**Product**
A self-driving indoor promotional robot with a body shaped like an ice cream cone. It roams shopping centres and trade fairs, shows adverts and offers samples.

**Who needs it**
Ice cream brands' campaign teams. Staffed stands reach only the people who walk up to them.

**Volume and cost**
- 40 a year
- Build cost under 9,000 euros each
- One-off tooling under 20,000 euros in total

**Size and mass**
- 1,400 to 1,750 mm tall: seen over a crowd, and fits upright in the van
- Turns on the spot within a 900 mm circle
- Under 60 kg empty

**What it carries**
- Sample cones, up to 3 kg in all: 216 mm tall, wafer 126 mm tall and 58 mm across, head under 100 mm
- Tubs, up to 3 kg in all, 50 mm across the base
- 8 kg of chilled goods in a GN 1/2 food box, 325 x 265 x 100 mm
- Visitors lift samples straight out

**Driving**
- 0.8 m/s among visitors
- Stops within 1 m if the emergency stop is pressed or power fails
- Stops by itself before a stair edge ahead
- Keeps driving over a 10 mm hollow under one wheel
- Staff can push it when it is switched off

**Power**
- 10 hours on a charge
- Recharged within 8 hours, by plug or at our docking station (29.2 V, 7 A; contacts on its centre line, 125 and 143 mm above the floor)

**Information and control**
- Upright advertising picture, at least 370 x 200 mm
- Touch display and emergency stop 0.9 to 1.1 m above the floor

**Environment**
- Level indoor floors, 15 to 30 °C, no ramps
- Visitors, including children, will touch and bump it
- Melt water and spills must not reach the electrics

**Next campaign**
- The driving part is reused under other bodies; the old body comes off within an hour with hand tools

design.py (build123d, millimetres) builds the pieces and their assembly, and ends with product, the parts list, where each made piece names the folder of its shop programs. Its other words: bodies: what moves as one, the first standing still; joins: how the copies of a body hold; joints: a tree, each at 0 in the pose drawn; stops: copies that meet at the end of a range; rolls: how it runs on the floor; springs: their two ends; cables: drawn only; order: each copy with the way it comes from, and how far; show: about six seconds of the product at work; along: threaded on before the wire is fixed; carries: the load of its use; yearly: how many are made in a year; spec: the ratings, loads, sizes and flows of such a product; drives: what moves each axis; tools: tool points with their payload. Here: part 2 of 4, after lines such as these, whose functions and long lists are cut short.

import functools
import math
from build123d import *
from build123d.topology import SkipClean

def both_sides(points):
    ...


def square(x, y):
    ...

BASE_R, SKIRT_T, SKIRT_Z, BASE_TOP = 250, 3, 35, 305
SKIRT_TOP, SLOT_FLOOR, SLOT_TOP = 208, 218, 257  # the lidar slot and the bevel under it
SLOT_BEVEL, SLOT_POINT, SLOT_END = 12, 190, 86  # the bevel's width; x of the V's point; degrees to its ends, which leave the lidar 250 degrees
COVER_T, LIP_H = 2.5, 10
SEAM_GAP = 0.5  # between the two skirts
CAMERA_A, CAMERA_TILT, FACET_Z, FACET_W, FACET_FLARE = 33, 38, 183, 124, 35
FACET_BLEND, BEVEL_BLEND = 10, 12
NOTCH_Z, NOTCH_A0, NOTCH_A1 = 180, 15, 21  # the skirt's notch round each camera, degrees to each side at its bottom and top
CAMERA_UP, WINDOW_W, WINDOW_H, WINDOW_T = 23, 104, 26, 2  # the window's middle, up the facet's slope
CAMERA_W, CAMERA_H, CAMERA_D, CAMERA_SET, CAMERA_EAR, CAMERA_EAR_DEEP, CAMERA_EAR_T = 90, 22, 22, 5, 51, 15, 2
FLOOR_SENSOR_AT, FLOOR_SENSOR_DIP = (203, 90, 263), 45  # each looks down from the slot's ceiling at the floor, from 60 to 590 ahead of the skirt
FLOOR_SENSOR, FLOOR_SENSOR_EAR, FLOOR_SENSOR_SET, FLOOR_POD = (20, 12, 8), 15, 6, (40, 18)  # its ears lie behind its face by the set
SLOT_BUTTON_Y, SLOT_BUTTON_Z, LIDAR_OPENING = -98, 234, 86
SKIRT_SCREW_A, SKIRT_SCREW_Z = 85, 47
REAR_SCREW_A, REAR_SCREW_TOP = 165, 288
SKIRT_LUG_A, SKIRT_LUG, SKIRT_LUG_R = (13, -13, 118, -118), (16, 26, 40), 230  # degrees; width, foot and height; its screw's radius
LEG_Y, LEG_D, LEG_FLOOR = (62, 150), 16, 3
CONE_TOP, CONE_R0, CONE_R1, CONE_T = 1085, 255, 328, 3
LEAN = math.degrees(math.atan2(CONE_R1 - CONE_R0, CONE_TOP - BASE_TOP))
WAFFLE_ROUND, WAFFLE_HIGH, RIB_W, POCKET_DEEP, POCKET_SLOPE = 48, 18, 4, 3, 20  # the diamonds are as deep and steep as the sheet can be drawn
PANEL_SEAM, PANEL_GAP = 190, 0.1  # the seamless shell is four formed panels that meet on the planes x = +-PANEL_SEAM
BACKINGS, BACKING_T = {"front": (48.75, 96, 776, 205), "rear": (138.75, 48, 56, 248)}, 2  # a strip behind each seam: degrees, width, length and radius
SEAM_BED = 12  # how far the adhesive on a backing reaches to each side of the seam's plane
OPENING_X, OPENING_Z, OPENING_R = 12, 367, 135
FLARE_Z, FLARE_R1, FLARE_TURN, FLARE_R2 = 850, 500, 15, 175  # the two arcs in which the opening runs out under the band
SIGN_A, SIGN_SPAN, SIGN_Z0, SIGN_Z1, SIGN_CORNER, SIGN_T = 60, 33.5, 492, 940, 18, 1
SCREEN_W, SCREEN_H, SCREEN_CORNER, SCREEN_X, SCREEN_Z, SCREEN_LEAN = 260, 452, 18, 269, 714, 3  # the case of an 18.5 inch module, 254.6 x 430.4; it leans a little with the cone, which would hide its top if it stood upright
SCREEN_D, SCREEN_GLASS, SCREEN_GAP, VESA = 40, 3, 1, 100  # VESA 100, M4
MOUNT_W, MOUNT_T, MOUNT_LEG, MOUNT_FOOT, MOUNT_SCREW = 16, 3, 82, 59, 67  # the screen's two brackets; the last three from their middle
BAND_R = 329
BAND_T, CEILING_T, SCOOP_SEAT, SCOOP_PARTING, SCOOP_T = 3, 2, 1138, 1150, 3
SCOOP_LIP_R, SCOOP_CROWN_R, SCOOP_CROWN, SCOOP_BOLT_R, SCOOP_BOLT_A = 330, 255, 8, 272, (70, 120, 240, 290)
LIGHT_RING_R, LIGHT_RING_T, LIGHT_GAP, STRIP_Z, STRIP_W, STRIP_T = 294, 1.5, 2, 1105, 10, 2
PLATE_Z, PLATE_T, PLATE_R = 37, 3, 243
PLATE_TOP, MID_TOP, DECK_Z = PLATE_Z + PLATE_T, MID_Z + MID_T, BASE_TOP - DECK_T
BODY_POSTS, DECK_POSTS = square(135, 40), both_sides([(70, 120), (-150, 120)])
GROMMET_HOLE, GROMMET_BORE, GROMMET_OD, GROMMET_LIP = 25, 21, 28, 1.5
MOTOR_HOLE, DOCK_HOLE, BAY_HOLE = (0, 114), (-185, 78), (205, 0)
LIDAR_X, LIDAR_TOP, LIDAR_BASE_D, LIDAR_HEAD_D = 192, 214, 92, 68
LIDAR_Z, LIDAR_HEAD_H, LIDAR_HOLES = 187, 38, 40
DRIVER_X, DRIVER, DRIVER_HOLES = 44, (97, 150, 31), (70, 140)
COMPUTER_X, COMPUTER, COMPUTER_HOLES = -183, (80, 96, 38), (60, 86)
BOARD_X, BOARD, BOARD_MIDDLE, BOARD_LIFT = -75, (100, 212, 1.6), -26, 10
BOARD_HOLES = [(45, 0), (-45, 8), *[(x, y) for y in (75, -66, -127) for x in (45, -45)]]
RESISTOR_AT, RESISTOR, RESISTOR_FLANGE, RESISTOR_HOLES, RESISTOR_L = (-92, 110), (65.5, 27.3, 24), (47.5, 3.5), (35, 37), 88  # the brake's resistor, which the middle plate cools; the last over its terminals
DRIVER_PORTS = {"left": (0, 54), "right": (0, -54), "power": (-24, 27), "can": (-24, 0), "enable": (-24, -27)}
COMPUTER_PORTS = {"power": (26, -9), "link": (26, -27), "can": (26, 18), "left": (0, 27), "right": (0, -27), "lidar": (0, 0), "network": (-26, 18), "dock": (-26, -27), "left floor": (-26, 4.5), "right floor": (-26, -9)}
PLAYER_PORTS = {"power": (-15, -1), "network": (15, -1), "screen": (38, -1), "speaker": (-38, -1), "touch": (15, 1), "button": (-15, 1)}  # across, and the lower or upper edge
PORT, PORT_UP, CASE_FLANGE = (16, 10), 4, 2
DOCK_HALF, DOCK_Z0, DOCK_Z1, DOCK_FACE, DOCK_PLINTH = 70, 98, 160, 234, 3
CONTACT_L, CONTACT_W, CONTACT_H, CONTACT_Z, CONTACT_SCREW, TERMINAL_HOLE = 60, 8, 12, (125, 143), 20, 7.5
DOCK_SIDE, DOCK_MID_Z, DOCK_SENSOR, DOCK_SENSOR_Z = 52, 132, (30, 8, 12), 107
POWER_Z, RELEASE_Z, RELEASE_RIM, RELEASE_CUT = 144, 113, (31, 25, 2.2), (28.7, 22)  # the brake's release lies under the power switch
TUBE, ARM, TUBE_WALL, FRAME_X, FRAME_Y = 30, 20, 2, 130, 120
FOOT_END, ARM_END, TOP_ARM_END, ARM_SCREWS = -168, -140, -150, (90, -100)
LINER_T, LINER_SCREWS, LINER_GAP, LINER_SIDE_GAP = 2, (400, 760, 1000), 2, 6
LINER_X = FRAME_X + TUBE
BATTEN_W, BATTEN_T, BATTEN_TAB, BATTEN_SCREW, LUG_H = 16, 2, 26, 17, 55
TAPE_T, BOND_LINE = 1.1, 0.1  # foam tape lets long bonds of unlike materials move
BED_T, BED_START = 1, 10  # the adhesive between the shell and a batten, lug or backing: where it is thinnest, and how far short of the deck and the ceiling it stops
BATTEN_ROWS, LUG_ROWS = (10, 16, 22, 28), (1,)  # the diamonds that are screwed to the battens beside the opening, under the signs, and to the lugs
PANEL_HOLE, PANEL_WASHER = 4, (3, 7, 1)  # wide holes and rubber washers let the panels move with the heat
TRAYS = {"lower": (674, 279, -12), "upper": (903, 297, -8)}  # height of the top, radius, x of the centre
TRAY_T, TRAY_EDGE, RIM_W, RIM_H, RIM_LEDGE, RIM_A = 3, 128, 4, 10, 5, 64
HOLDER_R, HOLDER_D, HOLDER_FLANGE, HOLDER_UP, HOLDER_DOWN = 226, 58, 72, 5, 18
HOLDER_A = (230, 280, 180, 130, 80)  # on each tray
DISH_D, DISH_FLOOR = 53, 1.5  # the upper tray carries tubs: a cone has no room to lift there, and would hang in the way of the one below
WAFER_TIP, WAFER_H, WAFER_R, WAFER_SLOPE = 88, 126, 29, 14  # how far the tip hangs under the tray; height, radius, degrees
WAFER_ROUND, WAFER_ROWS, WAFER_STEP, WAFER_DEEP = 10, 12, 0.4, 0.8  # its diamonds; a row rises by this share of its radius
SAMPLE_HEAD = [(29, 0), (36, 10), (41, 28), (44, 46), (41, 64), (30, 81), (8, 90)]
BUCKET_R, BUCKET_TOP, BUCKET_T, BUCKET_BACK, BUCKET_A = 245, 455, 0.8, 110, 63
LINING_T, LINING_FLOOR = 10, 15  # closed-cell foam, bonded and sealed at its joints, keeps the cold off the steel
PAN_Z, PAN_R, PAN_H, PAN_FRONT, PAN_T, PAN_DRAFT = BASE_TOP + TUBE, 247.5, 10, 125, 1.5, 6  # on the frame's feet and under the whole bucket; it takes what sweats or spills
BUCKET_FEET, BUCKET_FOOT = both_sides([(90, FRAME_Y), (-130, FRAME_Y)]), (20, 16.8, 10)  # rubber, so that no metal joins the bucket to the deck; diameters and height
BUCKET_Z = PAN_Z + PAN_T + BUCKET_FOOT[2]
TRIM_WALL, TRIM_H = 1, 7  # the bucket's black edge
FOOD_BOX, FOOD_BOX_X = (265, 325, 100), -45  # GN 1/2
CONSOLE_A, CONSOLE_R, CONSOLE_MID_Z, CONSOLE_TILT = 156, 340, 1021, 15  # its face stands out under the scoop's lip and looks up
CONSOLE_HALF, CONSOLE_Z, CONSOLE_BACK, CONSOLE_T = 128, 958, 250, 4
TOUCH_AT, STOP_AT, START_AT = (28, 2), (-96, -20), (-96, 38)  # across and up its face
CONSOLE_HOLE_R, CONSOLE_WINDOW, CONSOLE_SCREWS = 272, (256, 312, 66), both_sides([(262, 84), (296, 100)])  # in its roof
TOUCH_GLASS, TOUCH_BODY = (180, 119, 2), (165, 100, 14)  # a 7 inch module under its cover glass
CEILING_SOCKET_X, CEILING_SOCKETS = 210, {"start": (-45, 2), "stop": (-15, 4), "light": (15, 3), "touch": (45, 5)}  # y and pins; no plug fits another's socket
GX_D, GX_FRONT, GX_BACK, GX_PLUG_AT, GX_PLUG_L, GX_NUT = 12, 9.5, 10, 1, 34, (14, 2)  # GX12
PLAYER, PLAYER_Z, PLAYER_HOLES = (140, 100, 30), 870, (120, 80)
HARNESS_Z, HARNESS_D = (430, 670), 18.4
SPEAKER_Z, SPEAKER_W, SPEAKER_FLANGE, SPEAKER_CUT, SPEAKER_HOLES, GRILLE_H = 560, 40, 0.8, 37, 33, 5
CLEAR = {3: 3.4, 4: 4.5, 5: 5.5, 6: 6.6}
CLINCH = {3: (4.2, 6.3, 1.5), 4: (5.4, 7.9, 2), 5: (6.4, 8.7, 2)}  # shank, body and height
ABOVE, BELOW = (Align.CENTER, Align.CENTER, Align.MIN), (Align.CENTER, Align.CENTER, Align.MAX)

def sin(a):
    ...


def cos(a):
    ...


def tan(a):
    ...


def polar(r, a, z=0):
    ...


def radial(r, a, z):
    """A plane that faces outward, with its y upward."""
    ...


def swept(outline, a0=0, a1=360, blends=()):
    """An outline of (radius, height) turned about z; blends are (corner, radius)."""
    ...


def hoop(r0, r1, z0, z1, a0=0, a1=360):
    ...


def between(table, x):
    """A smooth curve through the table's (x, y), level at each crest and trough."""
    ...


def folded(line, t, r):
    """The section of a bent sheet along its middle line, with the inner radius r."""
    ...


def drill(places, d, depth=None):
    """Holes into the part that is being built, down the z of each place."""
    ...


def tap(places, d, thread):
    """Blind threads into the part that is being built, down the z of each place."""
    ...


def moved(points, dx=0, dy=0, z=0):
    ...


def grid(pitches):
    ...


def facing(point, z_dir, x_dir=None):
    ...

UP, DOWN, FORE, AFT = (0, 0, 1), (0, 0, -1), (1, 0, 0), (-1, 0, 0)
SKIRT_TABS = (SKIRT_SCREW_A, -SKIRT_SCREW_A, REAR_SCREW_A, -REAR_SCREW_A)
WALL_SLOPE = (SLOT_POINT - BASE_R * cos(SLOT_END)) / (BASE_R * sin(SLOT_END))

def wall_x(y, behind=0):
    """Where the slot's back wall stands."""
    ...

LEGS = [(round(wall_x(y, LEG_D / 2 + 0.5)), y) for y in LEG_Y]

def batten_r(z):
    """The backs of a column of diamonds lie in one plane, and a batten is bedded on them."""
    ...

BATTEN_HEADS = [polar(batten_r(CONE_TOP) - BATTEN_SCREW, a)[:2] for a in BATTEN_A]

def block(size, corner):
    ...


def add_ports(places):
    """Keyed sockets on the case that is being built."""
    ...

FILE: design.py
def flanged_case(size, holes, ports):
    """A finned case on a base plate with four M4 holes."""
    with BuildPart() as part:
        add(block((size[0], size[1], CASE_FLANGE), 3))
        Box(size[0], size[1] - 22, size[2], align=ABOVE)
        with Locations((0, 0, size[2])):
            with GridLocations(0, 9, 1, 2 * ((size[1] - 30) // 18)):
                Box(size[0], 5, PORT_UP, align=BELOW, mode=Mode.SUBTRACT)
        add_ports(moved(ports.values(), z=size[2]))
        drill(moved(grid(holes)), CLEAR[4])
    return part.part


def make_motor_driver():
    return flanged_case(DRIVER, DRIVER_HOLES, DRIVER_PORTS)


def make_navigation_computer():
    return flanged_case(COMPUTER, COMPUTER_HOLES, COMPUTER_PORTS)


def make_power_board():
    with BuildPart() as part:
        with Locations((0, BOARD_MIDDLE)):
            add(block(BOARD, 3))
        drill(moved(BOARD_HOLES), 3.2)
    return part.part


def make_brake_resistor():
    """Wire-wound, in a ribbed aluminium case, with a terminal at each end."""
    long, wide, high = RESISTOR
    with BuildPart() as part:
        Box(long, *RESISTOR_FLANGE, align=ABOVE)
        Box(*RESISTOR, align=ABOVE)
        with Locations((0, 0, high)):
            with GridLocations(0, wide / 5, 1, 4):
                Box(long, 2, 2, align=BELOW, mode=Mode.SUBTRACT)
        with Locations(Location((0, 0, high / 2), (0, 90, 0))):
            Cylinder(1.6, RESISTOR_L)
        drill(moved(grid(RESISTOR_HOLES)), CLEAR[4])
    return part.part


def make_lidar_base():
    with BuildPart() as part:
        Cylinder(LIDAR_BASE_D / 2, LIDAR_TOP - LIDAR_Z, align=ABOVE)
        chamfer(part.edges().sort_by(Axis.Z)[-1], 2)
        drill([facing(p, DOWN) for p in moved(grid((LIDAR_HOLES, LIDAR_HOLES)))], 4, 8)
    return part.part


def make_lidar_head():
    with BuildPart() as part:
        Cylinder(LIDAR_HEAD_D / 2, LIDAR_HEAD_H, align=ABOVE)
        fillet(part.edges().sort_by(Axis.Z)[-1], 3)
    return part.part


def make_depth_camera():
    """Its face is z = 0, and it looks along +z."""
    with BuildPart() as part:
        with BuildSketch():
            SlotOverall(CAMERA_W, CAMERA_H)
        extrude(amount=-CAMERA_D)
        with BuildSketch(Plane.XY.offset(CAMERA_SET - CAMERA_EAR_DEEP)):
            SlotCenterToCenter(2 * CAMERA_EAR, 8)
        extrude(amount=-CAMERA_EAR_T)
        drill([(x, 0, CAMERA_SET - CAMERA_EAR_DEEP) for x in (CAMERA_EAR, -CAMERA_EAR)], 3.2)
        drill([(x, 0, 0) for x in (-28, -8, 10, 28)], 9, 1)  # two infrared cameras, the projector and the colour camera
    return part.part


def make_floor_sensor():
    """Its face is z = 0, and it looks along +z."""
    with BuildPart() as part:
        Box(*FLOOR_SENSOR, align=BELOW)
        with BuildSketch(Plane.XY.offset(-FLOOR_SENSOR_SET)):
            SlotCenterToCenter(2 * FLOOR_SENSOR_EAR, 8)
        extrude(amount=FLOOR_SENSOR_SET - FLOOR_SENSOR[2])
        drill([(x, 0, -FLOOR_SENSOR_SET) for x in (FLOOR_SENSOR_EAR, -FLOOR_SENSOR_EAR)], 3.2)
        drill([(x, 0, 0) for x in (-2, 2)], 2.5, 0.5)  # emitter and receiver
    return part.part


# ---------------------------------------------------------------- switches and sockets: z = 0 is the panel's front for the switches, and its back for the sockets
BUTTON_D, STOP_D, ROCKER_D, SOCKET_D = 19, 22, 23, 16
BUTTON_DEEP, STOP_DEEP, ROCKER_DEEP, RELEASE_DEEP, SOCKET_DEEP, STOP_TRAVEL = 37, 47, 25, 26, 12, 5


def make_panel_nut(d, flats, high):
    with BuildPart() as part:
        with BuildSketch():
            RegularPolygon(flats / 2, 6, major_radius=False)
            Circle(d / 2, mode=Mode.SUBTRACT)
        extrude(amount=high)
    return part.part


def make_push_button():
    with BuildPart() as part:
        add(swept([(0, 2.3), (7.2, 2.3), (7.2, 1), (7.6, 1), (7.6, 2), (10.2, 2), (11, 1.2), (11, 0), (BUTTON_D / 2, 0), (BUTTON_D / 2, -16), (8.5, -16), (8.5, -30), (0, -30)]))
        with Locations((-4.75, 0, -30), (0, 0, -30), (4.75, 0, -30)):
            Box(0.5, 2.8, BUTTON_DEEP - 30, align=BELOW)
    return part.part


def make_stop_body():
    return swept([(0, 5.2), (9.1, 5.2), (9.1, 11), (13.6, 11), (14.75, 9.8), (14.75, 0), (STOP_D / 2, 0), (STOP_D / 2, -13), (0, -13)])


def make_stop_head():
    with BuildPart() as part:
        with Locations((0, 0, 20)):
            Cylinder(20, 19, align=ABOVE)
        fillet(part.edges().sort_by(Axis.Z)[-1], 9)
        with Locations((0, 0, 5.2 + STOP_TRAVEL)):
            Cylinder(9, 15, align=ABOVE)
    return part.part


def make_stop_contacts():
    with BuildPart() as part:
        with Locations((0, 0, -13)):
            Box(29.5, 29.5, 6, align=BELOW)
        with Locations((-5, 0, -19), (5, 0, -19)):
            Box(9.7, 38, STOP_DEEP - 19, align=BELOW)
        drill([facing(p, DOWN) for p in moved(square(5, 14), z=-STOP_DEEP)], 6, 1)  # terminal screws
    return part.part


def make_rocker_switch():
    r = ROCKER_D / 2 - 0.15
    with BuildPart() as part:
        add(swept([(0, 2.2), (12, 2.2), (13, 1.2), (13, 0), (r, 0), (r, -17), (0, -17)]))
        with BuildSketch(Plane.YZ):
            Polygon((-9, 2), (9, 2), (9, 5.5), (0, 2.6), (-9, 2.6), align=None)
        extrude(amount=6, both=True)
        with BuildSketch(Plane.XZ):  # sprung wings behind the panel
            Polygon((-r - 0.6, -COVER_T), (-r + 0.5, -16), (r - 0.5, -16), (r + 0.6, -COVER_T), align=None)
        extrude(amount=2.5, both=True)
        with Locations((0, -3.5, -17), (0, 3.5, -17)):
            Box(6.3, 0.8, ROCKER_DEEP - 17, align=BELOW)
    return part.part


def make_release_switch():
    """A two-pole rocker."""
    end = RELEASE_CUT[0] / 2 - 0.25
    with BuildPart() as part:
        add(block(RELEASE_RIM, 1))
        Box(2 * end, RELEASE_CUT[1] - 0.3, 17, align=BELOW)
        with BuildSketch(Plane.XZ):
            Polygon((-13, 2), (13, 2), (13, 2.6), (0, 2.6), (-13, 6), align=None)
        extrude(amount=10, both=True)
        with BuildSketch(Plane.XZ):  # sprung wings behind the panel
            Polygon((-end - 0.75, -COVER_T), (-end + 0.5, -12), (end - 0.5, -12), (end + 0.75, -COVER_T), align=None)
        extrude(amount=5, both=True)
        with Locations(*moved(both_sides([(0, 5.5), (10, 5.5)]), z=-17)):
            Box(0.8, 6.3, RELEASE_DEEP - 17, align=BELOW)
    return part.part


def make_ceiling_socket(pins):
    """GX12; its flange lies behind the panel, on z = 0, and its pins end in solder cups."""
    r = GX_D / 2
    with BuildPart() as part:
        add(swept([(0, GX_PLUG_AT), (4.8, GX_PLUG_AT), (4.8, GX_FRONT), (r, GX_FRONT), (r, 0), (7.5, 0), (7.5, -2), (r, -2), (r, -6.5), (0, -6.5)]))
        with Locations((0, 0, -GX_BACK)):
            with PolarLocations(2.7, pins):
                Cylinder(0.5, GX_BACK + GX_FRONT - 2, align=ABOVE)
    return part.part


def make_ceiling_plug(pins):
    """GX12: sleeve, screwed ring, body and cable clamp; its front end is z = 0."""
    r, seat = GX_D / 2, GX_FRONT - GX_PLUG_AT
    with BuildPart() as part:
        add(swept([(0, 0), (4.65, 0), (4.65, seat), (r, seat), (r, 3.5), (7.5, 3.5), (7.5, 12), (6.5, 12), (6.5, GX_PLUG_L - 11), (4.5, GX_PLUG_L - 8), (4.5, GX_PLUG_L), (0, GX_PLUG_L)]))
        with Locations((0, 0, GX_PLUG_L - 3.5)):
            Box(13, 5, 5)
        with PolarLocations(2.7, pins):
            Cylinder(0.5, seat, align=ABOVE, mode=Mode.SUBTRACT)
    return part.part


def make_charge_socket():
    """GX16 with two pins; its flange lies behind the panel, on z = 0."""
    with BuildPart() as part:
        add(swept([(0, 1), (6.6, 1), (6.6, 11.5), (SOCKET_D / 2, 11.5), (SOCKET_D / 2, 0), (9.5, 0), (9.5, -2.5), (8, -2.5), (8, -7.5), (0, -7.5)]))
        with Locations((-3.8, 0, -SOCKET_DEEP), (3.8, 0, -SOCKET_DEEP)):
            Cylinder(1, SOCKET_DEEP + 9.5, align=ABOVE)
    return part.part


# ---------------------------------------------------------------- base covers
SKIRT_IN, LIP_R = BASE_R - SKIRT_T, BASE_R - SKIRT_T - 0.1
SEAM_A = 90 - math.degrees(SEAM_GAP / 2 / BASE_R)
DOCK_A = math.degrees(math.asin(DOCK_HALF / SKIRT_IN))


def camera_notch(a):
    """The notch in the skirt round one camera; its edges point at the axis."""
    with BuildPart() as part:
        for r in (BASE_R - 40, BASE_R + 10):
            with BuildSketch(radial(r, a, 0)):
                low, high = r * tan(NOTCH_A0), r * tan(NOTCH_A1)
                Polygon((-low, NOTCH_Z), (low, NOTCH_Z), (high, SKIRT_TOP), (-high, SKIRT_TOP), align=None)
        loft(ruled=True)
    return part.part


def make_front_skirt():
    with BuildPart() as part:
        add(hoop(SKIRT_IN, BASE_R, SKIRT_Z, SKIRT_TOP, -SEAM_A, SEAM_A))
        add([camera_notch(CAMERA_A), camera_notch(-CAMERA_A)], mode=Mode.SUBTRACT)
        drill([radial(BASE_R, a, SKIRT_SCREW_Z).location for a in SKIRT_TABS[:2]], CLEAR[3])
    return part.part


def make_skirt_lug():
    """Bonded inside a skirt; its foot is screwed under the bottom plate."""
    (wide, foot, high), t = SKIRT_LUG, PLATE_Z - SKIRT_Z
    leg = math.sqrt(SKIRT_IN ** 2 - (wide / 2) ** 2) - t / 2
    with BuildPart() as part:
        extrude(Plane.XZ * folded([(SKIRT_IN - foot, t / 2), (leg, t / 2), (leg, high)], t, t), amount=wide / 2, both=True)
        drill([(SKIRT_LUG_R, 0, 0)], CLEAR[3])
    return part.part


def make_collar():
    return hoop(SKIRT_IN, BASE_R, SLOT_TOP, BASE_TOP, -SEAM_A, SEAM_A)


def make_collar_tape():
    return hoop(SKIRT_IN - TAPE_T, SKIRT_IN, SLOT_TOP, SLOT_TOP + LIP_H, -SEAM_A, SEAM_A)


def make_rear_skirt():
    """Drawn facing +x, and turned round in the assembly."""
    with BuildPart() as part:
        add(hoop(SKIRT_IN, BASE_R, SKIRT_Z, BASE_TOP, -SEAM_A, SEAM_A))
        add(hoop(SKIRT_IN - 5, BASE_R + 5, DOCK_Z0, DOCK_Z1, -DOCK_A, DOCK_A), mode=Mode.SUBTRACT)
        drill([radial(BASE_R, a + 180, z).location for a in SKIRT_TABS[2:] for z in (SKIRT_SCREW_Z, REAR_SCREW_TOP)], CLEAR[3])
    return part.part


def facet(a):
    """The tilted face round a camera's window: z looks out and up, and the origin is the window's middle."""
    middle = polar(BASE_R - CAMERA_UP * sin(CAMERA_TILT), a, FACET_Z + CAMERA_UP * cos(CAMERA_TILT))
    return Plane(middle, x_dir=polar(1, a + 90), z_dir=polar(cos(CAMERA_TILT), a, sin(CAMERA_TILT)))


def camera_scoop(side, deep, top, blend=0):
    """The hollow in front of the facet, grown by side and deep; its ends run into the facet with the blend."""
    with BuildPart() as part:
        with BuildSketch(radial(BASE_R + 10, CAMERA_A, 0)):
            low, high = (FACET_W / 2 + side + (z - FACET_Z) * tan(FACET_FLARE) for z in (FACET_Z - deep, top))
            Polygon((-low, FACET_Z - deep), (low, FACET_Z - deep), (high, top), (-high, top), align=None)
        extrude(amount=-70)
        split(bisect_by=facet(CAMERA_A).offset(-deep), keep=Keep.TOP)
        if blend:
            fillet(part.faces().filter_by(facet(CAMERA_A))[0].edges().sort_by(Axis.Z)[1:3], blend)
    return part.part


def floor_sensor_face(side):
    x, y, z = FLOOR_SENSOR_AT
    return Plane((x, side * y, z), x_dir=(0, 1, 0), z_dir=(cos(FLOOR_SENSOR_DIP), 0, -sin(FLOOR_SENSOR_DIP)))


def ahead_of_wall(behind):
    with BuildPart() as part:
        with BuildSketch():
            far = 2 * BASE_R
            Polygon((wall_x(-10, behind) + 20 * WALL_SLOPE, -10), (far, -10), (far, far), (wall_x(far, behind), far), align=None)
        extrude(amount=BASE_TOP)
    return part.part


@functools.cache
def make_slot_cover_left():
    """Floor, back wall and ceiling of one half of the lidar slot, with the pods of its camera and its floor sensor."""
    core, inside, lip_low, lip_high = 100, LIP_R - COVER_T, SKIRT_TOP - LIP_H, SLOT_TOP + 1.5 * LIP_H
    bevel = [(BASE_R - SLOT_BEVEL, SLOT_FLOOR), (BASE_R + SLOT_BEVEL, 2 * (SKIRT_TOP + 1) - SLOT_FLOOR)]
    under = SLOT_FLOOR - COVER_T
    slot = swept([(core - 1, SLOT_FLOOR), *bevel, (bevel[1][0], SLOT_TOP), (core - 1, SLOT_TOP)], -5, 95, [(bevel[0], BEVEL_BLEND)]) & ahead_of_wall(0)
    rooms = [swept([(core - 1, lip_low - 1), (inside, lip_low - 1), (inside, SKIRT_TOP + 2), (BASE_R - SLOT_BEVEL - 1, under), (core - 1, under)], -5, 95),
             hoop(core - 1, inside, SLOT_TOP + COVER_T, lip_high + 1, -5, 95), hoop(core - 1, inside - 0.5, under - 1, lip_high, -5, 95) - ahead_of_wall(COVER_T)]
    pod = camera_scoop(COVER_T / cos(FACET_FLARE), CAMERA_SET, SLOT_FLOOR - 0.5) & hoop(core, LIP_R - 1, NOTCH_Z - 4, SLOT_FLOOR, 0, 90)
    plug = camera_notch(CAMERA_A) & hoop(LIP_R - 1, BASE_R, NOTCH_Z - 1, SKIRT_TOP + 1, 0, 90)
    well = Pos(LIDAR_X, 0) * hoop(0, LIDAR_HEAD_D / 2 + 2 + COVER_T, under, SLOT_TOP + COVER_T, 0, 180)
    lidar_room = Pos(LIDAR_X, 0) * swept([(0, lip_low), (LIDAR_BASE_D / 2 + 1, lip_low), (LIDAR_BASE_D / 2 + 1, LIDAR_TOP + 1), (LIDAR_HEAD_D / 2 + 2, LIDAR_TOP + 1), (LIDAR_HEAD_D / 2 + 2, SLOT_TOP), (0, SLOT_TOP)], -5, 185)
    lidar_opening = Pos(LIDAR_X, 0) * hoop(0, LIDAR_OPENING / 2, LIDAR_TOP, SLOT_FLOOR + 1, -5, 185) & ahead_of_wall(-1)
    sensor_seat = floor_sensor_face(1).offset(-FLOOR_SENSOR_SET)
    sensor_pod = extrude(sensor_seat * Rectangle(*FLOOR_POD), amount=30) & hoop(core, inside + 1, SLOT_TOP + 1, DECK_Z, 0, 90)
    with BuildPart() as part:
        add(swept([(core, lip_low), (LIP_R, lip_low), (LIP_R, SKIRT_TOP), (BASE_R, SKIRT_TOP), (BASE_R, SLOT_TOP), (SKIRT_IN - TAPE_T, SLOT_TOP), (SKIRT_IN - TAPE_T, lip_high), (core, lip_high)], 0, SEAM_A))
        add(rooms, mode=Mode.SUBTRACT)
        add([pod, plug, well, sensor_pod, hoop(inside, LIP_R, NOTCH_Z - 5, SKIRT_TOP, CAMERA_A - NOTCH_A1 - 2, CAMERA_A + NOTCH_A1 + 2)])
        with Locations(*moved(LEGS, z=MID_TOP)):
            Cylinder(LEG_D / 2, SLOT_FLOOR + 6 - MID_TOP, align=ABOVE)
        drill(moved(LEGS, z=SLOT_TOP), LEG_D - 2 * COVER_T, SLOT_TOP - MID_TOP - LEG_FLOOR)
        drill(moved(LEGS, z=MID_TOP), CLEAR[4])
        with BuildSketch(facet(CAMERA_A).offset(1 - CAMERA_SET)):  # bosses for the camera's ears
            with Locations((CAMERA_EAR, 0), (-CAMERA_EAR, 0)):
                Circle(4)
        extrude(amount=CAMERA_SET - 1 - CAMERA_EAR_DEEP)
        add([slot, lidar_room, lidar_opening, camera_scoop(0, 0, SLOT_FLOOR + 1, FACET_BLEND)], mode=Mode.SUBTRACT)
        with BuildSketch(sensor_seat):
            Rectangle(FLOOR_SENSOR[0] + 0.6, FLOOR_SENSOR[1] + 0.6)
        extrude(amount=30, mode=Mode.SUBTRACT)
        drill([sensor_seat.location * facing((x, 0, 0), DOWN) for x in (FLOOR_SENSOR_EAR, -FLOOR_SENSOR_EAR)], 2.3, 9)
        with BuildSketch(facet(CAMERA_A)):
            SlotOverall(WINDOW_W + 0.4, WINDOW_H + 0.4)
        extrude(amount=-WINDOW_T, mode=Mode.SUBTRACT)
        with BuildSketch(facet(CAMERA_A)):
            SlotOverall(CAMERA_W - 6, CAMERA_H - 5)
        extrude(amount=-CAMERA_EAR_DEEP, mode=Mode.SUBTRACT)
        drill([facet(CAMERA_A).location * facing((x, 0, -CAMERA_EAR_DEEP), DOWN) for x in (CAMERA_EAR, -CAMERA_EAR)], 2.3, 9)
    return part.part


SLOT_BUTTON = facing((wall_x(SLOT_BUTTON_Y), SLOT_BUTTON_Y, SLOT_BUTTON_Z), (1, -WALL_SLOPE, 0), (WALL_SLOPE, 1, 0))


def make_slot_cover_right():
    other_hand = mirror(make_slot_cover_left(), Plane.XZ)
    with BuildPart() as part:
        add(other_hand)
        drill([SLOT_BUTTON], BUTTON_D + 0.2, 2 * COVER_T)
    return part.part


def make_camera_window():
    with BuildPart() as part:
        with BuildSketch():
            SlotOverall(WINDOW_W, WINDOW_H)
        extrude(amount=WINDOW_T)
    return part.part


def on_dock(y, z, out=0):
    """A place on the dock panel, which is drawn facing +x."""
    return facing((DOCK_FACE + out, y, z), FORE, (0, 1, 0))


CONTACT_SCREWS = [(side * CONTACT_SCREW, z) for z in CONTACT_Z for side in (1, -1)]


def make_dock_panel():
    """The insulating tray behind the rear skirt that carries the contacts, the power switch, the brake's release and the charging socket."""
    middle, high = (DOCK_Z0 + DOCK_Z1) / 2, DOCK_Z1 - DOCK_Z0
    with BuildPart() as part:
        with BuildSketch(Plane(on_dock(0, middle, -COVER_T))):
            Rectangle(2 * (DOCK_HALF + COVER_T), high + 2 * COVER_T)
        extrude(amount=30)
        add(hoop(DOCK_FACE / 2, SKIRT_IN, DOCK_Z0 - 10, DOCK_Z1 + 10, -45, 45), mode=Mode.INTERSECT)
        add(hoop(SKIRT_IN - COVER_T, SKIRT_IN, DOCK_Z0 - 6, DOCK_Z1 + 6, -DOCK_A - 4, DOCK_A + 4))
        with BuildSketch(Plane(on_dock(0, middle))):
            Rectangle(2 * DOCK_HALF, high)
        extrude(amount=30, mode=Mode.SUBTRACT)
        with BuildSketch(Plane(on_dock(0, sum(CONTACT_Z) / 2))):
            RectangleRounded(CONTACT_L + 8, CONTACT_Z[1] - CONTACT_Z[0] + CONTACT_W + 8, 4)
        extrude(amount=DOCK_PLINTH)
        drill([on_dock(y, z) for y, z in CONTACT_SCREWS], CLEAR[3])
        drill([on_dock(0, z) for z in CONTACT_Z], TERMINAL_HOLE)
        drill([on_dock(DOCK_SIDE, POWER_Z)], ROCKER_D, COVER_T)
        with BuildSketch(Plane(on_dock(DOCK_SIDE, RELEASE_Z))):
            Rectangle(*RELEASE_CUT)
        extrude(amount=-COVER_T, mode=Mode.SUBTRACT)
        drill([on_dock(-DOCK_SIDE, DOCK_MID_Z)], SOCKET_D + 0.2, COVER_T)
        with BuildSketch(Plane(on_dock(0, DOCK_SENSOR_Z))):
            Rectangle(DOCK_SENSOR[0] + 0.4, DOCK_SENSOR[1] + 0.4)
        extrude(amount=-COVER_T, mode=Mode.SUBTRACT)
    return part.part


CONTACT_THREAD, CONTACT_EDGE = 8, 1.5


def make_charging_contact():
    """The outer threads hold it; the middle one takes a brass terminal, so that no plastic lies in the current's clamp."""
    with BuildPart() as part:
        with BuildSketch(Plane.YZ):
            with Locations((0, CONTACT_H / 2)):
                RectangleRounded(CONTACT_W, CONTACT_H, CONTACT_EDGE)
        extrude(amount=CONTACT_L / 2, both=True)
        tap([facing((x, 0, 0), DOWN) for x in (CONTACT_SCREW, 0, -CONTACT_SCREW)], 3, CONTACT_THREAD)
    return part.part


def make_dock_sensor():
    with BuildPart() as part:
        Box(*DOCK_SENSOR, align=BELOW)
        add(block((DOCK_SENSOR[0] + 6, DOCK_SENSOR[1] + 4, 1.5), 2))
    return part.part


# ---------------------------------------------------------------- frame: each tube runs along its z, with its key holes toward its x
UPRIGHT_L = CONE_TOP - BASE_TOP
FOOT_L, ARM_L, TOP_ARM_L = FRAME_X - FOOT_END, FRAME_X - ARM_END, FRAME_X - TOP_ARM_END
FOOT_HOLES, ARM_HOLES, UPRIGHT_HOLES = [FRAME_X - x for x, y in DECK_POSTS if y > 0], [FRAME_X - x for x in ARM_SCREWS], [z - BASE_TOP for z in LINER_SCREWS]
KEY_HOLE = 13  # lets a screw or nut into the tube, so that only one wall is clamped


def make_tube(size, length, holes, d):
    with BuildPart() as part:
        with BuildSketch():
            RectangleRounded(size, size, TUBE_WALL)
            Rectangle(size - 2 * TUBE_WALL, size - 2 * TUBE_WALL, mode=Mode.SUBTRACT)
        extrude(amount=length)
        drill([facing((size / 2, 0, z), FORE) for z in holes], d, size)
        drill([facing((size / 2, 0, z), FORE) for z in holes], KEY_HOLE, size / 2)
    return part.part


def make_upright():
    return make_tube(TUBE, UPRIGHT_L, UPRIGHT_HOLES, CLEAR[5])


def make_frame_foot():
    return make_tube(TUBE, FOOT_L, FOOT_HOLES, CLEAR[6])


def make_tray_arm():
    return make_tube(ARM, ARM_L, ARM_HOLES, CLEAR[5])


def make_arm_plug():
    """The tube's end is z = 0."""
    inside = ARM - 2 * TUBE_WALL
    with BuildPart() as part:
        add(block((ARM, ARM, 3), TUBE_WALL))
        fillet(part.faces().sort_by(Axis.Z)[-1].edges(), 1.2)
        Box(inside - 2.4, inside - 2.4, 11, align=BELOW)
        with Locations(*[(0, 0, -2.4 * k) for k in (1, 2, 3, 4)]):
            Box(inside + 0.08, inside + 0.08, 0.9, align=ABOVE)  # ribs for walls of 1 to 2, drawn as they lie folded back in the tube
        Box(inside - 4.8, inside - 4.8, 11, align=BELOW, mode=Mode.SUBTRACT)
    return part.part


def make_top_arm():
    return make_tube(TUBE, TOP_ARM_L, ARM_HOLES, CLEAR[5])


LINER_BOLTS = [(side * FRAME_Y, z) for z in LINER_SCREWS for side in (1, -1)]
SCREEN_FACE = facing((SCREEN_X, 0, SCREEN_Z), (cos(SCREEN_LEAN), 0, -sin(SCREEN_LEAN)), (0, 1, 0))
SCREEN_BACK = SCREEN_FACE * Pos(0, 0, -SCREEN_D)
MOUNT_REACH = (SCREEN_BACK.position.X - LINER_X - LINER_T) / cos(SCREEN_LEAN)
MOUNT_Z = SCREEN_BACK.position.Z + MOUNT_REACH * sin(SCREEN_LEAN)
SCREEN_SCREWS, PLAYER_SCREWS = [(y, MOUNT_Z + z) for y, z in square(VESA / 2, MOUNT_SCREW)], [(y, PLAYER_Z + z) for y, z in grid(PLAYER_HOLES)]
SPEAKER_SCREWS = [(y, SPEAKER_Z + z) for y, z in grid((SPEAKER_HOLES, SPEAKER_HOLES))]


def make_liner():
    """The compartment's front wall; its x is the robot's y, and its y the height."""
    ends = [(round(math.sqrt((batten_r(z) - LINER_SIDE_GAP) ** 2 - (LINER_X + LINER_T) ** 2)), z) for z in (BASE_TOP + LINER_GAP, CONE_TOP - LINER_GAP)]
    with BuildPart() as part:
        with BuildSketch() as sketch:
            Polygon(*ends, *[(-y, z) for y, z in ends[::-1]], align=None)
            fillet(sketch.vertices(), 4)
        extrude(amount=LINER_T)
        drill(moved(LINER_BOLTS), CLINCH[5][0])
        drill(moved(SCREEN_SCREWS + PLAYER_SCREWS), CLEAR[4])
        drill(moved(SPEAKER_SCREWS), CLEAR[3])
        drill([(0, SPEAKER_Z, 0)], SPEAKER_CUT)
    return part.part


def make_screen_bracket():
    """A C whose back lies on the screen, at z = 0, and whose feet lie on the liner; its y runs up the screen."""
    t = MOUNT_T
    foot = lambda y: (y, MOUNT_REACH + y * tan(SCREEN_LEAN) - t / 2 / cos(SCREEN_LEAN))
    liner = Plane((0, 0, MOUNT_REACH), x_dir=FORE, z_dir=(0, -sin(SCREEN_LEAN), cos(SCREEN_LEAN)))
    with BuildPart() as part:
        extrude(Plane.YZ * folded([foot(-MOUNT_FOOT), foot(-MOUNT_LEG), (-MOUNT_LEG, t / 2), (MOUNT_LEG, t / 2), foot(MOUNT_LEG), foot(MOUNT_FOOT)], t, t), amount=MOUNT_W / 2, both=True)
        drill([(0, y, 0) for y in (VESA / 2, -VESA / 2)], CLEAR[4])
        drill([liner * Pos(0, y) for y in (MOUNT_SCREW, -MOUNT_SCREW)], CLINCH[4][0])
    return part.part


def make_harness_holder():
    """An adhesive foot with a post, and the tie that is drawn tight round the harness; z is away from the liner."""
    reach = BAY_HOLE[0] - LINER_X - LINER_T
    with BuildPart() as part:
        add(block((28, 28, 2), 3))
        Box(8, 4.8, reach, align=ABOVE)
        with Locations(Location((0, 0, reach), (90, 0, 0))):
            Cylinder(HARNESS_D / 2 + 1.3, 4.8)
            Cylinder(HARNESS_D / 2, 4.8, mode=Mode.SUBTRACT)
    return part.part


def batten_line(top):
    back = (BATTEN_T / 2 + BED_T) / cos(LEAN)
    return [(batten_r(BASE_TOP) - BATTEN_TAB, BASE_TOP + BATTEN_T / 2), (batten_r(BASE_TOP + BATTEN_T / 2) - back, BASE_TOP + BATTEN_T / 2), (batten_r(top) - back, top)]


def diamond_floors(a, rows, under=0):
    """Places on the floors of one column's diamonds, or under them; z points outward."""
    return [on_cone(a, BASE_TOP + row * ROW_STEP).offset(-POCKET_DEEP - under).location for row in rows]


def make_batten():
    """One batten serves all four places; only the two beside the opening get nuts for the panels' screws."""
    top = CONE_TOP - BATTEN_T / 2
    with BuildPart() as part:
        extrude(Plane.XZ * folded([*batten_line(top), (batten_r(CONE_TOP) - BATTEN_TAB, top)], BATTEN_T, BATTEN_T), amount=BATTEN_W / 2, both=True)
        drill([(batten_r(BASE_TOP) - BATTEN_SCREW, 0, BASE_TOP)], CLEAR[4])
        drill([(batten_r(CONE_TOP) - BATTEN_SCREW, 0, CONE_TOP)], CLINCH[4][0])
        drill(diamond_floors(0, BATTEN_ROWS, CONE_T + BED_T), CLINCH[3][0], BATTEN_T)
    return part.part

def make_shell_lug():
    with BuildPart() as part:
        extrude(Plane.XZ * folded(batten_line(BASE_TOP + LUG_H), BATTEN_T, BATTEN_T), amount=BATTEN_W / 2, both=True)
        drill([(batten_r(BASE_TOP) - BATTEN_SCREW, 0, BASE_TOP)], CLEAR[4])
        drill(diamond_floors(0, LUG_ROWS, CONE_T + BED_T), CLINCH[3][0], BATTEN_T)
    return part.part


def make_bed(a, top, screwed=()):
    """Elastic adhesive that fills the waffle's back behind the column at a degrees, so that a batten or lug is bonded over its whole face. It is drawn at 0 degrees."""
    low, column, deep = BASE_TOP + BED_START, round(a / COLUMN_STEP), CONE_T + POCKET_DEEP + BED_T
    places = [(k * COLUMN_STEP, BASE_TOP + row * ROW_STEP) for row in range(int((top - BASE_TOP) / ROW_STEP) + 2) for k in (-1, 0, 1) if (row + column + k) % 2 == 0]
    with BuildPart() as part:
        with BuildSketch(on_cone(0, (low + top) / 2).offset(-deep)):
            Rectangle(BATTEN_W, top - low)
        extrude(amount=deep)
        add(cone_skin(CONE_T, 2 * deep, -2 * COLUMN_STEP, 2 * COLUMN_STEP, BASE_TOP, CONE_TOP), mode=Mode.INTERSECT)
        add(diamonds(places, CONE_T), mode=Mode.SUBTRACT)
        if screwed:
            drill(diamond_floors(0, screwed), PANEL_HOLE)
    return part.part


def make_panel_washer():
    return hoop(PANEL_WASHER[0] / 2, PANEL_WASHER[1] / 2, 0, PANEL_WASHER[2])


def backing(which):
    """Bedded in gap-filling adhesive on the waffle's back, it lines up two panels and carries their seam. The gap that forming leaves is filled, and the shell gets its top coat as one."""
    _, wide, long, r = BACKINGS[which]
    half = math.degrees(wide / 2 / r)
    return hoop(r - BACKING_T, r, 0, long, -half, half)


def make_front_backing():
    return backing("front")


def make_rear_backing():
    return backing("rear")


def make_seam_bed(which):
    """The adhesive between the left backing and its two panels."""
    a, wide, long, r = BACKINGS[which]
    seam, deep, top = math.copysign(PANEL_SEAM, cos(a)), CONE_T + POCKET_DEEP + BED_T, {"front": CONE_TOP, "rear": OPENING_Z}[which]
    with BuildPart() as part:
        with BuildSketch(Plane(behind_seams(which)[0])):
            with Locations((r, 0)):
                Rectangle(2 * deep, wide - BACKING_T)
            Circle(r, mode=Mode.SUBTRACT)
        extrude(amount=long)
        add(slab(seam - SEAM_BED, seam + SEAM_BED, BASE_TOP, CONE_TOP), mode=Mode.INTERSECT)
        add(cone_skin(CONE_T, 2 * deep, a - 20, a + 20, BASE_TOP, CONE_TOP), mode=Mode.INTERSECT)
        add(diamonds(waffle_places(seam - SEAM_BED, seam + SEAM_BED, a - 20, a + 20, top), CONE_T), mode=Mode.SUBTRACT)
    return part.part


ARM_BOLTS = both_sides([(x, FRAME_Y) for x in ARM_SCREWS])
SCOOP_BOLTS = [polar(SCOOP_BOLT_R, a)[:2] for a in SCOOP_BOLT_A]
CEILING_TOP = CONE_TOP + CEILING_T
SOCKET_HOLES = [(CEILING_SOCKET_X, y) for y, _ in CEILING_SOCKETS.values()]
CONSOLE = Rot(0, 0, CONSOLE_A)
CONSOLE_HOLE, CONSOLE_BOLTS = polar(CONSOLE_HOLE_R, CONSOLE_A)[:2], [tuple((CONSOLE * Pos(*p)).position)[:2] for p in CONSOLE_SCREWS]


def make_ceiling():
    """Console and light are wired on the bench to its four sockets, which look down into the bay behind the screen."""
    with BuildPart() as part:
        Cylinder(BAND_R, CEILING_T, align=ABOVE)
        drill(moved(ARM_BOLTS + SCOOP_BOLTS), CLEAR[5])
        drill(moved(BATTEN_HEADS), CLEAR[4])
        drill(moved(CONSOLE_BOLTS), CLEAR[3])
        drill(moved([CONSOLE_HOLE]), GROMMET_HOLE)
        drill(moved(SOCKET_HOLES), GX_D + 0.2)
    return part.part


BAND_H, BAND_GAP = SCOOP_SEAT - CEILING_TOP, 0.05  # degrees to each side of the band's seam, which lies at the rear


def make_light_band():
    return hoop(BAND_R - BAND_T, BAND_R, TAPE_T, BAND_H, BAND_GAP - 180, 180 - BAND_GAP)


def make_band_tape():
    return hoop(BAND_R - BAND_T, BAND_R, 0, TAPE_T, BAND_GAP - 180, 180 - BAND_GAP)


def make_light_ring():
    """Carries the light strip and the scoop; the strip's lead passes through its gap."""
    return hoop(LIGHT_RING_R - LIGHT_RING_T, LIGHT_RING_R, 0, BAND_H, LIGHT_GAP, 360 - LIGHT_GAP)


def make_light_strip():
    return hoop(LIGHT_RING_R, LIGHT_RING_R + STRIP_T, 0, STRIP_W, 3 * LIGHT_GAP, 360 - 3 * LIGHT_GAP)


# ---------------------------------------------------------------- trays, bucket and sample
HOLDERS = [polar(HOLDER_R, a)[:2] for a in HOLDER_A]


def tray(which):
    _, r, centre = TRAYS[which]
    with BuildPart() as part:
        with BuildSketch() as sketch:
            with Locations((centre, 0)):
                Circle(r - RIM_W - 0.1)
            with Locations((TRAY_EDGE, 0)):
                Rectangle(r, 2 * r, align=(Align.MIN, Align.CENTER), mode=Mode.SUBTRACT)
            fillet(sketch.vertices().group_by(Axis.X)[-1], 5)
        extrude(amount=-TRAY_T)
        drill(moved(HOLDERS), HOLDER_D + 0.4)
        drill(moved(ARM_BOLTS), CLEAR[5])
    return part.part


def make_lower_tray():
    return tray("lower")


def make_upper_tray():
    return tray("upper")


RIM_UP = 3
RIM_SECTION = [(0, RIM_UP - 1.5), (-1.5, RIM_UP), (-RIM_W, RIM_UP), (-RIM_W, -TRAY_T), (-RIM_W - RIM_LEDGE, -TRAY_T), (-RIM_W - RIM_LEDGE, RIM_UP - RIM_H), (-3, RIM_UP - RIM_H), (0, RIM_UP - RIM_H + 3)]


def tray_rim(which):
    """A bright extruded trim, rolled round; the tray lies in its rebate."""
    return swept([(TRAYS[which][1] + out, z) for out, z in RIM_SECTION], RIM_A, 360 - RIM_A)


def make_lower_tray_rim():
    return tray_rim("lower")


def make_upper_tray_rim():
    return tray_rim("upper")


def wafer_r(z):
    """The radius of a wafer cone, z above the tray that it stands in."""
    return 3 + (WAFER_TIP + z) * tan(WAFER_SLOPE)


def make_cone_holder():
    with BuildPart() as part:
        add(swept([(wafer_r(HOLDER_UP), HOLDER_UP), (HOLDER_FLANGE / 2, HOLDER_UP), (HOLDER_FLANGE / 2, 0), (HOLDER_D / 2, 0), (HOLDER_D / 2, -TRAY_T - 1), (wafer_r(-HOLDER_DOWN) + 2.5, -HOLDER_DOWN), (wafer_r(-HOLDER_DOWN), -HOLDER_DOWN)]))
        fillet(part.edges().filter_by(GeomType.CIRCLE).group_by(Axis.Z)[-1].sort_by(SortBy.RADIUS)[-1], 3)
    return part.part


def make_tub_dish():
    """Closed and flush underneath, so that nothing drips on the cones below or stands in their way."""
    floor, edge = DISH_FLOOR - TRAY_T, (HOLDER_FLANGE / 2, HOLDER_UP)
    return swept([(0, -TRAY_T), (HOLDER_D / 2, -TRAY_T), (HOLDER_D / 2, 0), (edge[0], 0), edge, (DISH_D / 2 + 1, HOLDER_UP), (DISH_D / 2, floor), (0, floor)], blends=[(edge, 3)])


def make_sample_wafer():
    shoulder, top, z = (WAFER_R - 3) / tan(WAFER_SLOPE) - WAFER_TIP, WAFER_H - WAFER_TIP, 22 - WAFER_TIP
    with BuildPart() as part:
        add(swept([(0, -WAFER_TIP), (wafer_r(-WAFER_TIP), -WAFER_TIP), (WAFER_R, shoulder), (WAFER_R, top), (WAFER_R - 2, top), (WAFER_R - 2, shoulder), (3, 14 - WAFER_TIP), (0, 14 - WAFER_TIP)]))
        for row in range(WAFER_ROWS):
            r, angles = wafer_r(z), [(2 * k + row % 2) * 180 / WAFER_ROUND for k in range(WAFER_ROUND)]
            across, up = 0.7 * math.pi * r / WAFER_ROUND, 0.7 * WAFER_STEP * r
            with BuildSketch(*[Plane(polar(r, a, z), x_dir=polar(1, a + 90), z_dir=polar(cos(WAFER_SLOPE), a, -sin(WAFER_SLOPE))) for a in angles]):
                Polygon((across, 0), (0, up), (-across, 0), (0, -up), align=None)
            z += WAFER_STEP * r
        extrude(amount=WAFER_DEEP, both=True, mode=Mode.SUBTRACT)
    return part.part


def make_sample_head():
    """Ice cream in chocolate, with chopped nuts."""
    with BuildPart() as part:
        with BuildSketch(Plane.XZ):
            with BuildLine():
                Spline(*SAMPLE_HEAD)
                Polyline(SAMPLE_HEAD[-1], (0, SAMPLE_HEAD[-1][1]), (0, 0), SAMPLE_HEAD[0])
            make_face()
        revolve(axis=Axis.Z)
        for k in range(36):
            z = 12 + 2 * k
            with Locations(Location(polar(between([(h, r) for r, h in SAMPLE_HEAD], z) - 1.5, 20 + 137.5 * k, z), (25 * k, 40 * k, 70 * k))):
                Box(8, 6, 6)
    return part.part


BUCKET_H, BUCKET_IN = BUCKET_TOP - BUCKET_Z, BUCKET_R - BUCKET_T
LINING_Z, LINING_TOP, LINING_A = BUCKET_T + LINING_FLOOR, BUCKET_H - TRIM_H, math.degrees(math.acos((BUCKET_BACK - BUCKET_T) / BUCKET_IN))


def make_bucket_wall():
    return hoop(BUCKET_IN, BUCKET_R, 0, BUCKET_H, BUCKET_A, 360 - BUCKET_A)


def make_bucket_floor():
    """The floor, with the flat back bent up from it. Welded tight, the bucket keeps its melt water until it is lifted out and emptied."""
    back, half = BUCKET_BACK - BUCKET_T / 2, math.sqrt(BUCKET_IN ** 2 - BUCKET_BACK ** 2)
    with BuildPart() as part:
        with BuildSketch():
            Circle(BUCKET_IN)
            with Locations((BUCKET_BACK - 3, 0)):
                Rectangle(BUCKET_R, 2 * BUCKET_R, align=(Align.MIN, Align.CENTER), mode=Mode.SUBTRACT)
        extrude(amount=BUCKET_T)
        extrude(Plane.XZ * folded([(BUCKET_BACK - 4, BUCKET_T / 2), (back, BUCKET_T / 2), (back, BUCKET_H)], BUCKET_T, 1), amount=half, both=True)
    return part.part


def make_bucket_lining():
    return hoop(BUCKET_IN - LINING_T, BUCKET_IN, LINING_Z, LINING_TOP, LINING_A, 360 - LINING_A)


def make_back_lining():
    """Its x is the robot's y, and its y the height."""
    with BuildPart() as part:
        Box(2 * (BUCKET_IN - LINING_T) * sin(LINING_A), LINING_TOP - LINING_Z, LINING_T, align=(Align.CENTER, Align.MIN, Align.MIN))
    return part.part


def make_floor_lining():
    with BuildPart() as part:
        extrude(bucket_plan(-BUCKET_T), amount=LINING_FLOOR)
    return part.part


def make_bucket_foot():
    """It sticks on z = 0 and hangs down."""
    top, tip, high = BUCKET_FOOT
    return swept([(0, 0), (0, -high), (tip / 2, -high), (top / 2, 0)])


def bucket_plan(out):
    """The bucket's outline, grown by out."""
    with BuildSketch() as sketch:
        Circle(BUCKET_R + out)
        with Locations((BUCKET_BACK + out, 0)):
            Rectangle(BUCKET_R, 3 * BUCKET_R, align=(Align.MIN, Align.CENTER), mode=Mode.SUBTRACT)
    return sketch.sketch


def make_bucket_trim():
    """A channel that covers the sheet's edge; the rim is z = 0. Its corners are cut open at the welds."""
    with BuildPart() as part:
        extrude(Pos(0, 0, -TRIM_H) * (bucket_plan(TRIM_WALL) - bucket_plan(-BUCKET_T - TRIM_WALL)), amount=TRIM_H + TRIM_WALL)
        extrude(bucket_plan(0) - bucket_plan(-BUCKET_T), amount=-TRIM_H, mode=Mode.SUBTRACT)
        with Locations(*[polar(BUCKET_R, side * BUCKET_A) for side in (1, -1)]):
            Cylinder(4, TRIM_H, align=BELOW, mode=Mode.SUBTRACT)
    return part.part


def make_food_box():
    with BuildPart() as part:
        add(block(FOOD_BOX, 30))
        offset(amount=-3, openings=part.faces().sort_by(Axis.Z)[-1])
    return part.part


def pan_body(under):
    """The drip pan as a solid, or with under = PAN_T the tool that it is formed over."""
    inset = under * (1 / cos(PAN_DRAFT) - tan(PAN_DRAFT))
    with BuildPart() as part:
        with BuildSketch(Plane.XY.offset(under)) as sketch:
            Circle(PAN_R - inset)
            with Locations((PAN_FRONT - inset, 0)):
                Rectangle(PAN_R, 2 * PAN_R, align=(Align.MIN, Align.CENTER), mode=Mode.SUBTRACT)
            fillet(sketch.vertices().group_by(Axis.X)[-1], 12 - inset)
        extrude(amount=PAN_H + 8 * bool(under), taper=-PAN_DRAFT)
        fillet(part.faces().sort_by(Axis.Z)[0].edges(), 5 - under)
    return part.part


def make_drip_pan():
    with BuildPart() as part:
        add(pan_body(0))
        add(pan_body(PAN_T), mode=Mode.SUBTRACT)
    return part.part


# ---------------------------------------------------------------- screens, console and speaker
def on_console(across, up):
    """A place on the console, which is drawn facing +x."""
    return facing((CONSOLE_R, 0, CONSOLE_MID_Z), (cos(CONSOLE_TILT), 0, sin(CONSOLE_TILT)), (0, 1, 0)) * Pos(across, up)


def console_body(under, face):
    """The outside, or the room that lies under its walls and behind its face."""
    low, high = CONSOLE_Z + under, CONE_TOP - under
    front = lambda z: (CONSOLE_R - (z - CONSOLE_MID_Z) * tan(CONSOLE_TILT) - face / cos(CONSOLE_TILT), z)
    with BuildPart() as part:
        with BuildSketch(Plane.XZ):
            Polygon((CONSOLE_BACK + under, low), front(low), front(high), (CONSOLE_BACK + under, high), align=None)
        extrude(amount=CONSOLE_HALF - under, both=True)
        fillet(part.edges().group_by(Axis.Z)[1], 6 - under)
        chamfer(part.faces().sort_by(Axis.Z)[0].edges(), 3 - under / 2)
    return part.part


def make_console():
    """Its buttons are fitted and wired through the window in its roof, which the ceiling covers."""
    back, front, half = CONSOLE_WINDOW
    with BuildPart() as part:
        add(console_body(0, 0))
        add(console_body(COVER_T, CONSOLE_T), mode=Mode.SUBTRACT)  # the face is thicker, for a blow on the stop button
        with BuildSketch(Plane.XY.offset(CONE_TOP)):
            with Locations(((back + front) / 2, 0)):
                RectangleRounded(front - back, 2 * half, 5)
        extrude(amount=-COVER_T, mode=Mode.SUBTRACT)
        with Locations(*moved(CONSOLE_SCREWS, z=CONE_TOP)):
            Cylinder(5, 12, align=BELOW)
        drill(moved(CONSOLE_SCREWS, z=CONE_TOP), 2.3, 9)
        with BuildSketch(Plane(on_console(*TOUCH_AT))):
            Rectangle(TOUCH_BODY[0] + 1, TOUCH_BODY[1] + 1)
        extrude(amount=-CONSOLE_T, mode=Mode.SUBTRACT)
        drill([on_console(*STOP_AT)], STOP_D + 0.3, CONSOLE_T)
        drill([on_console(*START_AT)], BUTTON_D + 0.2, CONSOLE_T)
    return part.part


def make_touch_screen():
    with BuildPart() as part:
        add(block(TOUCH_GLASS, 5))
        Box(*TOUCH_BODY, align=BELOW)
    return part.part


def make_touch_tape():
    with BuildPart() as part:
        add(block((*TOUCH_GLASS[:2], TAPE_T), 5))
        Box(TOUCH_BODY[0] + 1, TOUCH_BODY[1] + 1, TAPE_T, align=ABOVE, mode=Mode.SUBTRACT)
    return part.part


def make_screen_case():
    """Its back is z = 0."""
    with BuildPart() as part:
        add(block((SCREEN_W, SCREEN_H, SCREEN_D - SCREEN_GLASS), SCREEN_CORNER))
        drill([facing(p, DOWN) for p in moved(grid((VESA, VESA)))], 4, 10)
    return part.part


def make_screen_glass():
    return block((SCREEN_W, SCREEN_H, SCREEN_GLASS), SCREEN_CORNER)


def make_interface_computer():
    with BuildPart() as part:
        add(block(PLAYER, 5))
        with Locations((0, 0, PLAYER[2])):
            with GridLocations(9, 0, 13, 1):
                Box(5, PLAYER[1], 5, align=BELOW, mode=Mode.SUBTRACT)
        add_ports([facing((x, edge * PLAYER[1] / 2, PLAYER[2] / 2), (0, edge, 0), FORE) for x, edge in PLAYER_PORTS.values()])
        drill([facing(p, DOWN) for p in moved(grid(PLAYER_HOLES))], 4, 8)
    return part.part


def make_speaker():
    """The flange's back is z = 0, and the sound goes to +z."""
    with BuildPart() as part:
        add(block((SPEAKER_W, SPEAKER_W, SPEAKER_FLANGE), 3.5))
        add(swept([(0, 0), (17.9, 0), (16.5, -8), (15, -8), (15, -18), (0, -18)]))
        add(swept([(0, 1), (16, 1), (6, -4.5), (0, -3)]), mode=Mode.SUBTRACT)
        drill(moved(grid((SPEAKER_HOLES, SPEAKER_HOLES))), 3.2, None)
    return part.part


def make_speaker_grille():
    with BuildPart() as part:
        add(block((SPEAKER_W + 4, SPEAKER_W + 4, GRILLE_H), 5))
        Cylinder(SPEAKER_CUT / 2 - 1, GRILLE_H - 1.5, align=ABOVE, mode=Mode.SUBTRACT)
        with BuildSketch():
            for y in range(-12, 13, 4):
                with Locations((0, y)):
                    SlotOverall(2 * math.sqrt(16 ** 2 - y ** 2), 2.5)
        extrude(amount=GRILLE_H, mode=Mode.SUBTRACT)
        drill(moved(grid((SPEAKER_HOLES, SPEAKER_HOLES))), CLEAR[3])
    return part.part


# ---------------------------------------------------------------- waffle cone
def cone_r(z):
    return CONE_R0 + (z - BASE_TOP) * tan(LEAN)


def on_cone(a, z):
    return Plane(polar(cone_r(z), a, z), x_dir=polar(1, a + 90), z_dir=polar(cos(LEAN), a, -sin(LEAN)))


def cone_skin(under0, under1, a0, a1, z0, z1):
    """The plain cone between two depths under the ribs' tops."""
    return swept([(cone_r(z) - under / cos(LEAN), z) for under, z in ((under1, z0), (under0, z0), (under0, z1), (under1, z1))], a0, a1)


ROW_STEP, COLUMN_STEP = (CONE_TOP - BASE_TOP) / WAFFLE_HIGH / 2, 180 / WAFFLE_ROUND


@functools.cache
def pocket(z, under):
    """One diamond of the row at z; under = 0 is the outside, CONE_T its back."""
    across, up = math.radians(COLUMN_STEP) * cone_r(z), ROW_STEP / cos(LEAN)
    to_rib = across * up / math.hypot(across, up)
    mouth = to_rib - RIB_W / 2 + under * tan(POCKET_SLOPE / 2)
    over = 0.3
    size = (mouth + over / tan(POCKET_SLOPE)) / to_rib
    with BuildPart() as part:
        with BuildSketch(Plane.XY.offset(under - over)):
            Polygon((across * size, 0), (0, up * size), (-across * size, 0), (0, -up * size), align=None)
        extrude(amount=over + POCKET_DEEP, taper=90 - POCKET_SLOPE)
        mirror(about=Plane.XY, mode=Mode.REPLACE)
    return part.solid()


def opening_edge():
    """The opening's edge seen from the side, upward: (x, z, radius of the arc that ends there)."""
    knee = (OPENING_X - FLARE_R1 * (1 - cos(FLARE_TURN)), FLARE_Z + FLARE_R1 * sin(FLARE_TURN))
    centre, past = (knee[0] - FLARE_R2 * cos(FLARE_TURN), knee[1] - FLARE_R2 * sin(FLARE_TURN)), 70
    return [(-PANEL_SEAM - 20, OPENING_Z, 0), (OPENING_X - OPENING_R, OPENING_Z, 0), (OPENING_X, OPENING_Z + OPENING_R, OPENING_R), (OPENING_X, FLARE_Z, 0),
            (*knee, FLARE_R1), (centre[0] + FLARE_R2 * cos(past), centre[1] + FLARE_R2 * sin(past), FLARE_R2)]


def opening(less=0):
    edge = opening_edge()
    with BuildSketch(Plane.XZ) as sketch:
        with BuildLine():
            for (x0, z0, _), (x1, z1, r) in zip(edge, edge[1:]):
                RadiusArc((x0, z0), (x1, z1), -r) if r else Line((x0, z0), (x1, z1))
            Polyline(edge[-1][:2], (edge[-1][0], CONE_TOP + 99), (-2 * CONE_R1, CONE_TOP + 99), (-2 * CONE_R1, OPENING_Z), edge[0][:2])
        make_face()
        if less:
            offset(amount=-less)
    return sketch.sketch


def waffle_places(x0, x1, a0, a1, top):
    """Degrees and height of the diamonds of one panel, less those that the opening, a sign or the screen would hide."""
    open_face, places = opening(ROW_STEP).face(), []
    for row in range(2 * WAFFLE_HIGH + 1):
        z = BASE_TOP + row * ROW_STEP
        reach = math.radians(COLUMN_STEP) * cone_r(z)
        for column in range(-WAFFLE_ROUND + row % 2, WAFFLE_ROUND, 2):
            a = column * COLUMN_STEP
            x, y, _ = polar(cone_r(z), a)
            on_panel = a0 < a < a1 and x0 - reach * abs(sin(a)) < x < x1 + reach * abs(sin(a)) and z < top + ROW_STEP
            under_sign = abs(abs(a) - SIGN_A) < SIGN_SPAN / 2 - 2 * COLUMN_STEP and SIGN_Z0 + 1.5 * ROW_STEP < z < SIGN_Z1 - 1.5 * ROW_STEP
            at_screen = x > 0 and abs(y) < SCREEN_W / 2 - 15 and abs(z - SCREEN_Z) < SCREEN_H / 2 - 15
            if on_panel and not (under_sign or at_screen or top > OPENING_Z and x < 0 and open_face.is_inside((x, 0, z))):
                places.append((a, z))
    return places


def diamonds(places, under):
    return [on_cone(a, z).location * pocket(z, under) for a, z in places]


def waffle_sheet(places, half, middle, top):
    """The formed sheet before it is trimmed: each diamond is pressed in from outside and stands out behind."""
    with SkipClean():
        sheet = cone_skin(0, CONE_T, middle - half, middle + half, BASE_TOP - 2 * ROW_STEP, top + 2 * ROW_STEP)
        return sheet.fuse(*diamonds(places, CONE_T)).cut(*diamonds(places, 0))


def slab(x0, x1, z0, z1):
    return Solid.make_box(x1 - x0, 4 * CONE_R1, z1 - z0, Plane((x0, -2 * CONE_R1, z0)))


FRONT_CELLS = (PANEL_SEAM, CONE_R1, -90, 90, CONE_TOP)
SIDE_CELLS = (-PANEL_SEAM, PANEL_SEAM, 0, 180, CONE_TOP)
